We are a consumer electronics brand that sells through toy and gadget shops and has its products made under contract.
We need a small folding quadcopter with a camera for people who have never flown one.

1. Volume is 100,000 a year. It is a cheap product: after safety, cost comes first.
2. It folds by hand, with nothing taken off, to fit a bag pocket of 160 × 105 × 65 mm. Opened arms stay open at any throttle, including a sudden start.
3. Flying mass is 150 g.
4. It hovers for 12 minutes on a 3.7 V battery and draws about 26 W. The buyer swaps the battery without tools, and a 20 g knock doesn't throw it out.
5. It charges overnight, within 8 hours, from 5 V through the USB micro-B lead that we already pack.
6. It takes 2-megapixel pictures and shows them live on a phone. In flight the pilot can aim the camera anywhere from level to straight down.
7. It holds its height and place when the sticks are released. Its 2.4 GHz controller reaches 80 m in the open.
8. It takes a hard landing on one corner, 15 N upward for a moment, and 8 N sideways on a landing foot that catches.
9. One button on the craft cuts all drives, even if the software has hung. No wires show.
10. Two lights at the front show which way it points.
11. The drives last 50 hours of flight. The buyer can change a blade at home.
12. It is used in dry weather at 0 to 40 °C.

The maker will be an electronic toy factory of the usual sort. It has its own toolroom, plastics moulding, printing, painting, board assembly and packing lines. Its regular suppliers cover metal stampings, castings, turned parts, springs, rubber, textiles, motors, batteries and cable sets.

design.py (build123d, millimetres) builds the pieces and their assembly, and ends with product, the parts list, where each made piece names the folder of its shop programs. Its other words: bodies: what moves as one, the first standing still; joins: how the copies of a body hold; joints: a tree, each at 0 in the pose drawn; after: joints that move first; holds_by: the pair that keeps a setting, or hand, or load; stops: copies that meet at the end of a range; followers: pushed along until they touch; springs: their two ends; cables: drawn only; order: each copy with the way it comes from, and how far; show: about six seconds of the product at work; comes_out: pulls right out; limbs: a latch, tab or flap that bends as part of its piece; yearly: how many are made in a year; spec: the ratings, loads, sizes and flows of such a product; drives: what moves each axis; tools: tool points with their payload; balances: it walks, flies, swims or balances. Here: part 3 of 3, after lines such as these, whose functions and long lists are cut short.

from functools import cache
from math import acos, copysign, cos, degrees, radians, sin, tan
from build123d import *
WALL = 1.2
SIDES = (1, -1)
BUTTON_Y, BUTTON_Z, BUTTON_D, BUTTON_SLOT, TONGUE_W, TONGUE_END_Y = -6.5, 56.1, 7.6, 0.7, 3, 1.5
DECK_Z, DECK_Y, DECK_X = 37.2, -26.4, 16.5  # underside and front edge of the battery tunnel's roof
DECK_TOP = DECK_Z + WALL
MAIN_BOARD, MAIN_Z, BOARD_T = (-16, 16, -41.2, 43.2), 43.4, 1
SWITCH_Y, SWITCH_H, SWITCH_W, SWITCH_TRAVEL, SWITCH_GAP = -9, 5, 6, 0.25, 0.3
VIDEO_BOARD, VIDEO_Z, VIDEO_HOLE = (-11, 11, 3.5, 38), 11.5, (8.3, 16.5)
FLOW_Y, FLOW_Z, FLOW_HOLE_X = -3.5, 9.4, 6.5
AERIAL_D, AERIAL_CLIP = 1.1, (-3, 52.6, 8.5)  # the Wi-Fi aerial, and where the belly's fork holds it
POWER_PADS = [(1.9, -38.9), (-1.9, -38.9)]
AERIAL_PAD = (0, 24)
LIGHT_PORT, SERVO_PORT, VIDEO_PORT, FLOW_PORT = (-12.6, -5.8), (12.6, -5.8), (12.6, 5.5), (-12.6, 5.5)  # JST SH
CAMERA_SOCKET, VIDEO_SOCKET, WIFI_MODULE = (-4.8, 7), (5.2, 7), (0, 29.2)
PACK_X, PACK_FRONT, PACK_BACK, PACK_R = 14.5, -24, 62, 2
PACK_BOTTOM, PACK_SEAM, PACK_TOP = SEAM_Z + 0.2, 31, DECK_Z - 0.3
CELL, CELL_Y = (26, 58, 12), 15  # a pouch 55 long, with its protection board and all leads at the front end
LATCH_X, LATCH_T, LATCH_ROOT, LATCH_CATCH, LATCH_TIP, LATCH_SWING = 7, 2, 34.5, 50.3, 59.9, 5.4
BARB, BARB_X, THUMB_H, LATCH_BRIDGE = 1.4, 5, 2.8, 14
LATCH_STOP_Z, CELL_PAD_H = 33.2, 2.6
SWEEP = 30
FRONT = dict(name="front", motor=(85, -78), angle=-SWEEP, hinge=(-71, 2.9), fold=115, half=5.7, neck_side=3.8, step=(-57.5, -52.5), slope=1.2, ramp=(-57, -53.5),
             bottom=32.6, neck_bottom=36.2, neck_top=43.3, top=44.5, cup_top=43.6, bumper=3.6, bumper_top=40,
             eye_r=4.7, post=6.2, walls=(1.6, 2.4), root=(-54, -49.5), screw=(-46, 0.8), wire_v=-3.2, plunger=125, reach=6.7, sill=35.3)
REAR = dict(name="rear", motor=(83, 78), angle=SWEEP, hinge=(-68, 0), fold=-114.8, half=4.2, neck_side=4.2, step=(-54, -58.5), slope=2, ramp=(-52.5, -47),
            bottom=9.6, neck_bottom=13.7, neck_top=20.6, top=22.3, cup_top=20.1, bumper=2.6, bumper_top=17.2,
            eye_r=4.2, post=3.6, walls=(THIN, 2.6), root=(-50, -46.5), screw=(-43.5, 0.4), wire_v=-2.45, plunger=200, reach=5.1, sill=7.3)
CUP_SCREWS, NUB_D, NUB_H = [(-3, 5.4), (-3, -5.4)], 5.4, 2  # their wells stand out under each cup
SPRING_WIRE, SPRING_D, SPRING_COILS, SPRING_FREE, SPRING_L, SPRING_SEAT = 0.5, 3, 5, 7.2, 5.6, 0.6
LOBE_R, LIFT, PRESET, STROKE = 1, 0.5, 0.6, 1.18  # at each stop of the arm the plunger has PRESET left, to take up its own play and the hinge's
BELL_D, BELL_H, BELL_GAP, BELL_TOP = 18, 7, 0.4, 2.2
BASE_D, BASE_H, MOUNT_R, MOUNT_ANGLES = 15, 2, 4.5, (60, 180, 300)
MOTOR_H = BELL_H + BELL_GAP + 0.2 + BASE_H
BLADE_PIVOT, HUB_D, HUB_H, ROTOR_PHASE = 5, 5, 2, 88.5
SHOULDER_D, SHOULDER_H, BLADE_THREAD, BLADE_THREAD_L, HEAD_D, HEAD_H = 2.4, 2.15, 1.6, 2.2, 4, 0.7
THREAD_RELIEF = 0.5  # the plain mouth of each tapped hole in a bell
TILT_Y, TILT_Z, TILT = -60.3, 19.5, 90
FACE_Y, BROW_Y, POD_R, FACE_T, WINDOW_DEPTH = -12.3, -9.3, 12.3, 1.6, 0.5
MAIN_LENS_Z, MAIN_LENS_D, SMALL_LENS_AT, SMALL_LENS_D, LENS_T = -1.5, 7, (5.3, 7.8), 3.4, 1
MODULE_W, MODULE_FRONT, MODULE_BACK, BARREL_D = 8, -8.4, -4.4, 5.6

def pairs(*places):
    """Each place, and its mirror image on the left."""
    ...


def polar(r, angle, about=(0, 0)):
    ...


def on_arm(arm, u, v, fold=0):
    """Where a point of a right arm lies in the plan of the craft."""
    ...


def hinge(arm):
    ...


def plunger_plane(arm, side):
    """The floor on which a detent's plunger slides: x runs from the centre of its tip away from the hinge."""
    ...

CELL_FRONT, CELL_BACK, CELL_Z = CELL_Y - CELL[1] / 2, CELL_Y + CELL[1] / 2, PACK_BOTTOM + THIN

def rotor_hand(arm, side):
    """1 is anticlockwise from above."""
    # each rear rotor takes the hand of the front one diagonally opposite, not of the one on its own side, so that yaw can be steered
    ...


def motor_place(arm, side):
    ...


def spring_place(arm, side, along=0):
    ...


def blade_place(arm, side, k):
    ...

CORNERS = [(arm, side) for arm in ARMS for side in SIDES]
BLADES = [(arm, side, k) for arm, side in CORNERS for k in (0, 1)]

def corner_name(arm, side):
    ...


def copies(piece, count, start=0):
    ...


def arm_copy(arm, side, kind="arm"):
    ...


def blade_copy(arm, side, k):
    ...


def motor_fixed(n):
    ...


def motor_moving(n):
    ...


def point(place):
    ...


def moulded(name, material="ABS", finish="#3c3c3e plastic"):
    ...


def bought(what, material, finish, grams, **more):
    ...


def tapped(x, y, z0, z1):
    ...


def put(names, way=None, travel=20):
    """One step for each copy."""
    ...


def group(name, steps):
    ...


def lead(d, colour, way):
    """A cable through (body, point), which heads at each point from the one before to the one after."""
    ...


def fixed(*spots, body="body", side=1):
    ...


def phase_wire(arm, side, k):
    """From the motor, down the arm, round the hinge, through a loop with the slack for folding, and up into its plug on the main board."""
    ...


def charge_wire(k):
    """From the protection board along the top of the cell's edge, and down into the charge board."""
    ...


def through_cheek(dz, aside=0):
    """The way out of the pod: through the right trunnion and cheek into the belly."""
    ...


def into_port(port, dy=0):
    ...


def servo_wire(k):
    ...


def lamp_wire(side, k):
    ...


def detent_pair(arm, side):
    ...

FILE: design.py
def plunger_way(arm, side):
    return [round(v, 4) for v in plunger_plane(arm, side).x_dir]


def plunger_steps(n, arm, side):
    return group(f"plunger {n + 1}", [*put(f"Plunger-{n + 1}"), *put(f"Plunger spring-{n + 1}", plunger_way(arm, side), 10), *put(f"Plunger sleeve-{n + 1}", UP, 10)])


def stowed(arm, side):
    return {f"{corner_name(arm, side)} blade {k + 1}": angle for k, angle in enumerate(STOWED)}

def arm_joints(arm, side):
    name = corner_name(arm, side)
    first = {**stowed(REAR, side), f"{corner_name(REAR, side)} fold": -REAR["fold"]} if arm is FRONT else {}
    x, y = hinge(arm)
    return [{"name": f"{name} fold", "type": "hinge", "on": "body", "moves": f"{name} arm", "at": [side * x, y, arm["neck_bottom"] + 3], "axis": [0, 0, side * copysign(1, arm["fold"])],
             "range": [0, abs(arm["fold"])], "after": {**first, **stowed(arm, side)}, "holds_by": detent_pair(arm, side)},
            {"name": f"{name} detent", "type": "slide", "on": "body", "moves": f"{name} detent", "at": point(spring_place(arm, side)),
             "axis": plunger_way(arm, side), "range": [-PRESET, STROKE]},
            {"name": f"{name} rotor", "type": "hinge", "on": f"{name} arm", "moves": f"{name} rotor", "at": point(motor_place(arm, side) * Pos(0, 0, -5)), "axis": [0, 0, rotor_hand(arm, side)]},
            *[{"name": f"{name} blade {k + 1}", "type": "hinge", "on": f"{name} rotor", "moves": f"{name} blade {k + 1}", "at": point(blade_place(arm, side, k) * Pos(0, 0, 1)),
               "axis": [0, 0, rotor_hand(arm, side)], "range": BLADE_SWING, "holds_by": "load"} for k in (0, 1)]]


def arm_steps(n, arm, side):
    """The motor's bare leads are threaded through the cup's floor, and in a rear arm through the way beside the sleeve.
    Only then are they crimped and pushed into their plug (Molex Pico-Lock 504051-0301), before the cover goes on."""
    steps = put(arm_copy(arm, side)) + [{"put": motor_fixed(n) + motor_moving(n), "from": UP, "travel": 15}] + put(copies("Motor screw", 3, 3 * n), DOWN)
    steps += put(arm_copy(arm, side, "cover"), DOWN) + put(copies("Cover screw", 3, 3 * n), DOWN, 40)
    return group(corner_name(arm, side), steps + (put(f"Foot-{n + 1}", DOWN) if arm is FRONT else []))


def spin(turns):
    return {f"{corner_name(*corner)} rotor": 360 * turns for corner in CORNERS}


UP, DOWN, NOSEWARD, TAILWARD = [0, 0, 1], [0, 0, -1], [0, -1, 0], [0, 1, 0]
STOWED = (-88, 92)  # the two blades of a rotor, side by side and in line with their arm
BUTTON_REACH = (BUTTON_D + BUTTON_SLOT) / 2
BLADE_SWING = [-133, 159]  # from the other blade to its screw
# Wound for one cell, with 0.19 ohm between two leads; bridge and wires add 0.09, and cell, connector, fuse and switch 0.04 for all four.
# At 3.7 V open circuit the board gets 3.1 V, and the rotors reach 10,500 rpm at 3.6 A and lift 1.6 times the weight; on a full cell 1.8 times. Hover is at 8,350 rpm.
MOTOR = "brushless outrunner motor 1503 5000 KV 3.7 V 13 W, N42SH magnets, with three separate bare-ended 24 AWG leads"
SERVO_NAME = "micro servo 2 g 3.7 V 0.5 W with square output"
SWITCH_NAME = "tactile switch 6 x 6 x 5 SMD"
CONNECTOR = "two-blade battery connector 20 A"
POD_COPIES = ["Pod front-1", "Pod back-1", "Main lens-1", *copies("Small lens", 2), "Camera module-1", "Servo case-1", *copies("Pod screw", 2)]
PACK_COPIES = ["Battery tray-1", "Battery lid-1", "Cell-1", "Cell pad-1", "Battery socket-1", "Charge board-1", *copies("Pack screw", 4)]

product = {
    "name": "Folding camera quadcopter",
    "yearly": 100000,
    "pieces": {
        **{key: value for name in ("Top shell", "Lower shell", "Belly cover", "Battery tray", "Battery lid", "Camera bracket", "Right cheek cap", "Left cheek cap", "Pod back", "Plunger sleeve",
                                   *[arm_copy(*corner, kind)[:-2] for corner in CORNERS for kind in ("arm", "cover")]) for key, value in moulded(name).items()},
        **moulded("Pod front", finish="#262628 plastic"),
        **moulded("Anticlockwise blade", "PA6", "#454547 plastic"),
        **moulded("Clockwise blade", "PA6", "#454547 plastic"),
        **moulded("Foot", "TPE", "#4a4a4c plastic"),
        **moulded("Tilt shaft", "acetal (POM)", "black plastic"),
        **moulded("Plunger", "acetal (POM)", "black plastic"),
        "Plunger spring": {"folder": "plunger_spring", "material": "spring steel", "finish": "steel"},
        **moulded("Main lens", "PC", "clear"),
        **moulded("Small lens", "PC", "clear"),  # dummies with nothing behind them
        **moulded("Light lens", "PC", "white plastic"),
        # blade screws and motor screws go in with thread locker, which isn't listed as a join
        "Blade screw": {"folder": "blade_screw", "material": "cold-heading steel C10C", "finish": "nickel",
                        "threads": [{"male": True, "d": BLADE_THREAD, "pitch": 0.35, "from": [0, 0, -0.35], "to": [0, 0, -BLADE_THREAD_L]}]},
        "Main board": {"folder": "main_board", "material": "FR4", "finish": "blue plastic"},
        "Video board": {"folder": "video_board", "material": "FR4", "finish": "green plastic"},
        "Charge board": {"folder": "charge_board", "material": "FR4", "finish": "green plastic"},
        "Motor base": bought(MOTOR, "aluminium", "black paint", 0.95, threads=[tapped(*polar(MOUNT_R, a), -MOTOR_H, BASE_H - MOTOR_H) for a in MOUNT_ANGLES]),
        "Motor stator": bought(MOTOR, "electrical steel M270-35A", "blackened steel", 1.7),
        "Motor winding": bought(MOTOR, "copper", "copper", 1.1),
        "Motor bearing": bought(MOTOR, "steel", "steel", 0.12),
        "Motor bell": bought(MOTOR, "aluminium", "aluminium", 0.75, threads=[tapped(x, y, -THREAD_RELIEF, -BELL_TOP) for x, y in pairs((BLADE_PIVOT, 0))]),
        "Motor ring": bought(MOTOR, "steel", "aluminium", 1.48),  # plated to match the cap
        "Motor magnets": bought(MOTOR, "steel", "nickel", 0.67),  # NdFeB
        "Motor shaft": bought(MOTOR, "steel", "steel", 0.15),
        "Servo case": bought(SERVO_NAME, "ABS", "blue plastic", 1.9),
        "Servo output": bought(SERVO_NAME, "acetal (POM)", "white plastic", 0.1),
        "Camera module": bought("USB camera module 2 MP 8 x 8 3.3 V with lens, JPEG encoder and round screened lead of 1.1 mm", "PC", "#5a4660 plastic", 0.6),
        "Flow module": bought("optical flow sensor module 3.7 V UART", "FR4", "black plastic", 0.8),
        "Cell": bought("lithium polymer cell 122655 3.7 V 1600 mAh 15C with protection circuit and 10k thermistor, 58 long overall", "aluminium", "aluminium", 32),  # a foil pouch
        "Battery socket": bought(f"socket of a {CONNECTOR}", "PA6", "black plastic", 0.6),
        "Battery plug": bought(f"plug of a {CONNECTOR}", "PA6", "black plastic", 0.6),
        "Power switch": bought(SWITCH_NAME, "PA6", "steel", 0.2),
        "Switch stem": bought(SWITCH_NAME, "PA6", "black plastic", 0.03),
        "Barometer foam": bought("self-adhesive open-cell foam pad 6 x 6", "foam", "black foam", 0.01),
        "Cell pad": bought("self-adhesive foam pad 20 x 26", "foam", "black foam", 0.1),
        "LED": {"bought": "LED 3", "finish": "clear"},
        "Belly pad": {"bought": "FOOT 5x2"},
        "Motor screw": {"bought": "ISO7045 M1.6x3"},
        "Pack screw": {"bought": "TAPPING 1.4x5"},
        "Hinge screw": {"bought": "TAPPING 1.7x10"},
        **{f"{name} screw": {"bought": "TAPPING 1.7x5"} for name in ("Shell", "Belly", "Board", "Bracket")},
        **{f"{name} screw": {"bought": "TAPPING 1.4x4"} for name in ("Cover", "Cheek", "Pod", "Flow")},
    },
    "bodies": {
        "body": ["Lower shell-1"],
        **{f"{corner_name(arm, side)} arm": [arm_copy(arm, side), arm_copy(arm, side, "cover"), *motor_fixed(n), *copies("Motor screw", 3, 3 * n), *copies("Cover screw", 3, 3 * n),
                                             *([f"Foot-{n + 1}"] if arm is FRONT else [])] for n, (arm, side) in enumerate(CORNERS)},
        **{f"{corner_name(*corner)} rotor": [*motor_moving(n), *copies("Blade screw", 2, 2 * n)] for n, corner in enumerate(CORNERS)},
        **{f"{corner_name(arm, side)} blade {k + 1}": [blade_copy(arm, side, k)] for arm, side, k in BLADES},
        **{f"{corner_name(*corner)} detent": detent_pair(*corner)[:1] for corner in CORNERS},
        "camera": POD_COPIES,
        "battery": PACK_COPIES,
        "switch stem": ["Switch stem-1"],
    },
    "joins": [
        *[[f"Foot-{n + 1}", arm_copy(FRONT, side, "cover"), "press"] for n, side in enumerate(SIDES)],
        *[[name, "Belly cover-1", "glue"] for name in copies("Belly pad", 4)],
        *[[name, "Lower shell-1", "glue"] for name in copies("Light lens", 2)],
        *[[lamp, lens, "glue"] for lamp, lens in zip(copies("LED", 2), copies("Light lens", 2))],
        *[[name, "Pod front-1", "glue"] for name in ("Main lens-1", *copies("Small lens", 2))],
        ["Power switch-1", "Main board-1", "solder"],
        ["Barometer foam-1", "Main board-1", "glue"],
        # the tilt drive has no free play: the shaft's other end in the left cheek's vees, and the servo between the pod's ribs, are pinched by the screws that close these
        ["Tilt shaft-1", "Servo output-1", "press"],
        ["Cell pad-1", "Cell-1", "glue"],
        *[[f"Plunger sleeve-{n + 1}", "Lower shell-1" if arm is FRONT else "Belly cover-1", "glue"] for n, (arm, _) in enumerate(CORNERS)],
    ],
    "joints": [
        *[joint for corner in CORNERS for joint in arm_joints(*corner)],
        {"name": "camera tilt", "type": "hinge", "on": "body", "moves": "camera", "at": [0, TILT_Y, TILT_Z], "axis": [1, 0, 0], "range": [0, TILT]},
        {"name": "battery slide", "type": "slide", "on": "body", "moves": "battery", "at": [0, CELL_Y, PACK_SEAM], "axis": TAILWARD, "range": [0, PACK_BACK - PACK_FRONT],
         "comes_out": True, "after": {"battery latch": LATCH_SWING}, "holds_by": ["battery latch", "Lower shell-1"]},
        {"name": "power switch", "type": "slide", "on": "body", "moves": "switch stem", "at": [0, SWITCH_Y, MAIN_Z + SWITCH_H], "axis": DOWN, "range": [0, SWITCH_TRAVEL]},
    ],
    "limbs": [
        {"name": "battery latch", "of": "Battery lid-1", "box": [[-LATCH_X - 0.4, LATCH_ROOT, LATCH_STOP_Z - 0.1], [LATCH_X + 0.4, LATCH_TIP + 0.4, PACK_TOP + THUMB_H + 0.5]],
         "at": [0, LATCH_ROOT, PACK_TOP - LATCH_T / 2], "axis": [-1, 0, 0], "range": [0, LATCH_SWING]},
        {"name": "power button", "of": "Top shell-1", "box": [[-BUTTON_REACH, BUTTON_Y - BUTTON_REACH, MAIN_Z], [BUTTON_REACH, TONGUE_END_Y, BUTTON_Z + 1]],
         "at": [0, TONGUE_END_Y, BUTTON_Z - WALL / 2], "axis": [1, 0, 0], "range": [0, 2.9]},
    ],
    "followers": [
        *[{"joint": f"{corner_name(*corner)} detent", "between": detent_pair(*corner), "toward": -1} for corner in CORNERS],
        {"joint": "power switch", "between": ["Switch stem-1", "power button"], "toward": -1},
    ],
    "springs": [{"copy": f"Plunger spring-{n + 1}", "from": [f"{corner_name(*corner)} detent", point(spring_place(*corner))], "to": ["body", point(spring_place(*corner, SPRING_L))]}
                for n, corner in enumerate(CORNERS)],
    "stops": [
        *[{"joint": f"{corner_name(*corner)} detent", "at": at, "between": [f"Plunger-{n + 1}", f"Plunger sleeve-{n + 1}"]} for n, corner in enumerate(CORNERS) for at in (-PRESET, STROKE)],
        *[{"joint": f"{corner_name(FRONT, side)} fold", "at": at, "between": [arm_copy(FRONT, side), "Lower shell-1"]} for side in SIDES for at in (0, FRONT["fold"])],
        *[{"joint": f"{corner_name(REAR, side)} fold", "at": at, "between": [arm_copy(REAR, side), other]} for side in SIDES for at, other in ((0, "Lower shell-1"), (-REAR["fold"], "Belly cover-1"))],
        *[{"joint": f"{corner_name(arm, side)} blade {k + 1}", "at": at, "between": [blade_copy(arm, side, k), other]} for n, (arm, side, k) in enumerate(BLADES)
          for at, other in zip(BLADE_SWING, (blade_copy(arm, side, 1 - k), f"Blade screw-{n + 2 - 2 * k}"))],
        {"joint": "battery slide", "at": 0, "between": ["Battery socket-1", "Battery plug-1"]},
    ],
    "drives": [
        *[{"joint": f"{corner_name(*corner)} rotor", "by": [f"Motor base-{n + 1}", f"Motor bell-{n + 1}"], "rated": 0.0065, "peak": 0.0075, "speed": 63000} for n, corner in enumerate(CORNERS)],
        {"joint": "camera tilt", "by": ["Servo output-1", "Servo case-1"], "rated": 0.008, "peak": 0.015, "speed": 60},
    ],
    "tools": [{"on": "Pod front-1", "at": [0, TILT_Y + FACE_Y, TILT_Z + MAIN_LENS_Z], "payload_kg": 0}],
    "balances": True,
    # Rails
    #   VBAT   3.7 V: cell, socket, plug and two 20 AWG wires. It parts into two branches, each with a fuse and a P transistor. Switched off, only the button's toggle draws on it: 7 uA.
    #   VSW    the four bridges, through 20 A and on the main board's planes: 6.3 A in hover, 14 A at full throttle and 16 A on a full cell.
    #   VAUX   1.1 A at most, through 2 A: the servo, the lamps, the flow module, the video board and both regulators.
    #   +3V3   20 mA: the four motor controllers.   +3V0   50 mA: flight controller, inertial sensor, barometer and radio.
    #   Video board: 3.3 V, 0.5 A for the Wi-Fi module and the camera, from a regulator behind a step-up converter that holds 4 V down to 2.5 V.   Pack: 5 V USB to the charger.
    # Loads
    #   Each motor: its own controller and three N + P pairs, by three 24 AWG wires and a keyed plug that is crimped on once they lie in the arm (4.2 A at most, 3.4 A rms in each wire).
    #   A controller that loses the back-EMF of a blocked rotor opens its bridge. There are no brakes or encoders.
    #   Servo: a timer output, by a three-wire lead. Camera: the video board's USB port, by a round lead. Both pass the right trunnion.
    #   Lamps: one transistor, by two wires each. Flow module and video board: a UART each, by four-wire leads.
    #   The button opens both branches without any firmware, and so cuts all drives. The flight controller can open them too, when the cell is low.
    "cables": [
        *[phase_wire(arm, side, k) for arm, side in CORNERS for k in range(3)],
        # the battery plug's pigtail is soldered to the board on the bench, and is long enough to lower the plug under its wall
        *[lead(1.8, colour, fixed((x, DECK_Y - 2.5, 28.5), (x, -32, 27.6), (x, -38, 24), (x, -43.5, 28), (x, -41, 34.5), (x, y, 40), (x, y, MAIN_Z))) for (x, y), colour in zip(POWER_PADS, ("red", "black"))],
        *[lead(1.8, colour, fixed((x, CELL_FRONT, 28.5), (x, PACK_FRONT + 6, 28.5), body="battery")) for (x, _), colour in zip(POWER_PADS, ("red", "black"))],
        *[charge_wire(k) for k in range(3)],
        *[servo_wire(k) for k in (-1, 0, 1)],
        # the camera's lead is slack enough to be plugged in with the belly held a finger's width away
        lead(1.1, "black", fixed((MODULE_W / 2, TILT_Y + MODULE_BACK - 0.4, TILT_Z - 1), (7.2, TILT_Y - 3.6, TILT_Z - 0.9), (8.6, TILT_Y - 1, TILT_Z - 0.7), body="camera") + through_cheek(-0.55)
             + fixed((12.5, -41, 20.5), (9, -31, 17), (8, -22, 14.5), (0, -17, 13), (-8, -21, 15), (-11, -15, 17), (CAMERA_SOCKET[0], -4, VIDEO_Z + 3), (CAMERA_SOCKET[0], VIDEO_BOARD[2] + 0.5, VIDEO_Z + 2.5))),
        lead(1.2, "grey", fixed((VIDEO_SOCKET[0], VIDEO_BOARD[2] + 0.5, VIDEO_Z + 2.5), (VIDEO_SOCKET[0], -4, VIDEO_Z + 3), (9, -12, 15), (14, -13, 16.5), (17.6, -10, 22), (17.8, -3, 31), (17.9, 0, DECK_TOP)) + into_port(VIDEO_PORT)),
        lead(1.2, "grey", fixed((3, FLOW_Y - 5, FLOW_Z + 0.4), (7, -12, 11.5), (14, -13, 15.5), (17.6, -10, 22), (17.8, -3, 31), (17.9, 0, DECK_TOP), side=-1) + into_port(FLOW_PORT)),
        *[lamp_wire(side, k) for side in SIDES for k in SIDES],
        # the radio's stiff wire aerial stands free under the roof; the Wi-Fi aerial lies in its fork, well under the pack
        lead(0.7, "white", fixed((*AERIAL_PAD, MAIN_Z + BOARD_T), (0, AERIAL_PAD[1] - 0.8, 48.5), (0, AERIAL_PAD[1] - 6, 50.8), (0, -2, 51.5))),
        lead(AERIAL_D, "black", fixed((0, WIFI_MODULE[1] + 5, VIDEO_Z + 3.4), (3, 41, 14), (5, 48, 10.5), *[(AERIAL_CLIP[0] + dx, *AERIAL_CLIP[1:]) for dx in (4, 0, -7)])),
    ],
    "order": [
        *[step for n, corner in enumerate(CORNERS) for step in arm_steps(n, *corner)],
        *group("tilt drive", [{"put": ["Servo case-1", "Servo output-1"]}, *put("Tilt shaft-1", [-1, 0, 0], 10)]),
        *group("pod", [*put("Pod front-1"), *put(["Main lens-1", *copies("Small lens", 2)], NOSEWARD, 10), *put(["Camera module-1", "@tilt drive", "Pod back-1", *copies("Pod screw", 2)], TAILWARD, 25)]),
        *group("camera", [*put("Camera bracket-1"), *put(["@pod", "Right cheek cap-1", "Left cheek cap-1", *copies("Cheek screw", 2)], NOSEWARD, 30)]),
        *[step for n, corner in enumerate(CORNERS) for step in plunger_steps(n, *corner)],
        *group("main board", [*put("Main board-1"), {"put": ["Power switch-1", "Switch stem-1"], "from": UP, "travel": 10}, *put("Barometer foam-1", UP, 10)]),
        *group("belly", [*put("Belly cover-1"), *put(["@plunger 3", "@plunger 4", "Flow module-1", *copies("Flow screw", 2), "Video board-1", *copies("Board screw", 2, 4)], UP, 25),
                         *put(copies("Belly pad", 4), DOWN, 10)]),
        *group("pack", [*put("Battery tray-1"), *put(["Cell-1", "Cell pad-1", "Battery socket-1", "Charge board-1", "Battery lid-1"], UP), *put(copies("Pack screw", 4), DOWN)]),
        *[step for n in (1, 2) for step in group(f"light {n}", [*put(f"Light lens-{n}"), *put(f"LED-{n}", TAILWARD, 10)])],
        *put("Lower shell-1"),
        *[{"put": [f"@light {n}"], "path": [[0, 9, 0], [0, 0, 15]]} for n in (1, 2)],
        *put("@camera", DOWN, 30),
        *put([*copies("Bracket screw", 2), "@plunger 1", "@plunger 2", "@main board", *copies("Board screw", 4)], UP, 50),
        *put(["Battery plug-1", "@rear right", "@rear left", "@belly", *copies("Belly screw", 4)], DOWN, 50),
        # nothing is soldered in the shell: all leads are plugged in on top of the main board before the top shell closes
        *put(["@front right", "@front left", "Top shell-1"], UP, 50),
        *put([*copies("Shell screw", 3), *copies("Hinge screw", 2)], DOWN, 50),
        *[step for n, at in enumerate(BLADES) for step in put([blade_copy(*at), f"Blade screw-{n + 1}"], UP, 10)],
        *put("@pack", TAILWARD, 90),
    ],
    "show": [
        {"move": spin(3), "seconds": 1, "steady": True},
        {"move": {**spin(6), "camera tilt": TILT}, "seconds": 1, "steady": True},
        {"move": {**spin(9), "camera tilt": 0}, "seconds": 1, "steady": True},
        {"move": {joint: angle for corner in CORNERS for joint, angle in stowed(*corner).items()}, "seconds": 1},
        {"move": {f"{corner_name(REAR, side)} fold": -REAR["fold"] for side in SIDES}, "seconds": 1},
        {"move": {f"{corner_name(FRONT, side)} fold": FRONT["fold"] for side in SIDES}, "seconds": 1.2},
    ],
    # Loads, all brief: a hard landing on one front foot or under one rear motor, a foot that catches in a sideways drift, and a pull on the pack in a knock of 20 g.
    "spec": {"grams": 150, "volts": 3.7, "watts": 26, "run_hours": 0.2,
             "loads": [{"on": "Foot-1", "newtons": 15, "way": UP}, {"on": "Rear right cover-1", "newtons": 15, "way": UP, "at": [*on_arm(REAR, *CUP_SCREWS[1]), REAR["bottom"] - NUB_H]},
                       {"on": "Foot-2", "newtons": 8, "way": [*polar(1, SWEEP), 0]}, {"on": "Battery tray-1", "newtons": 9, "way": TAILWARD}]},
}
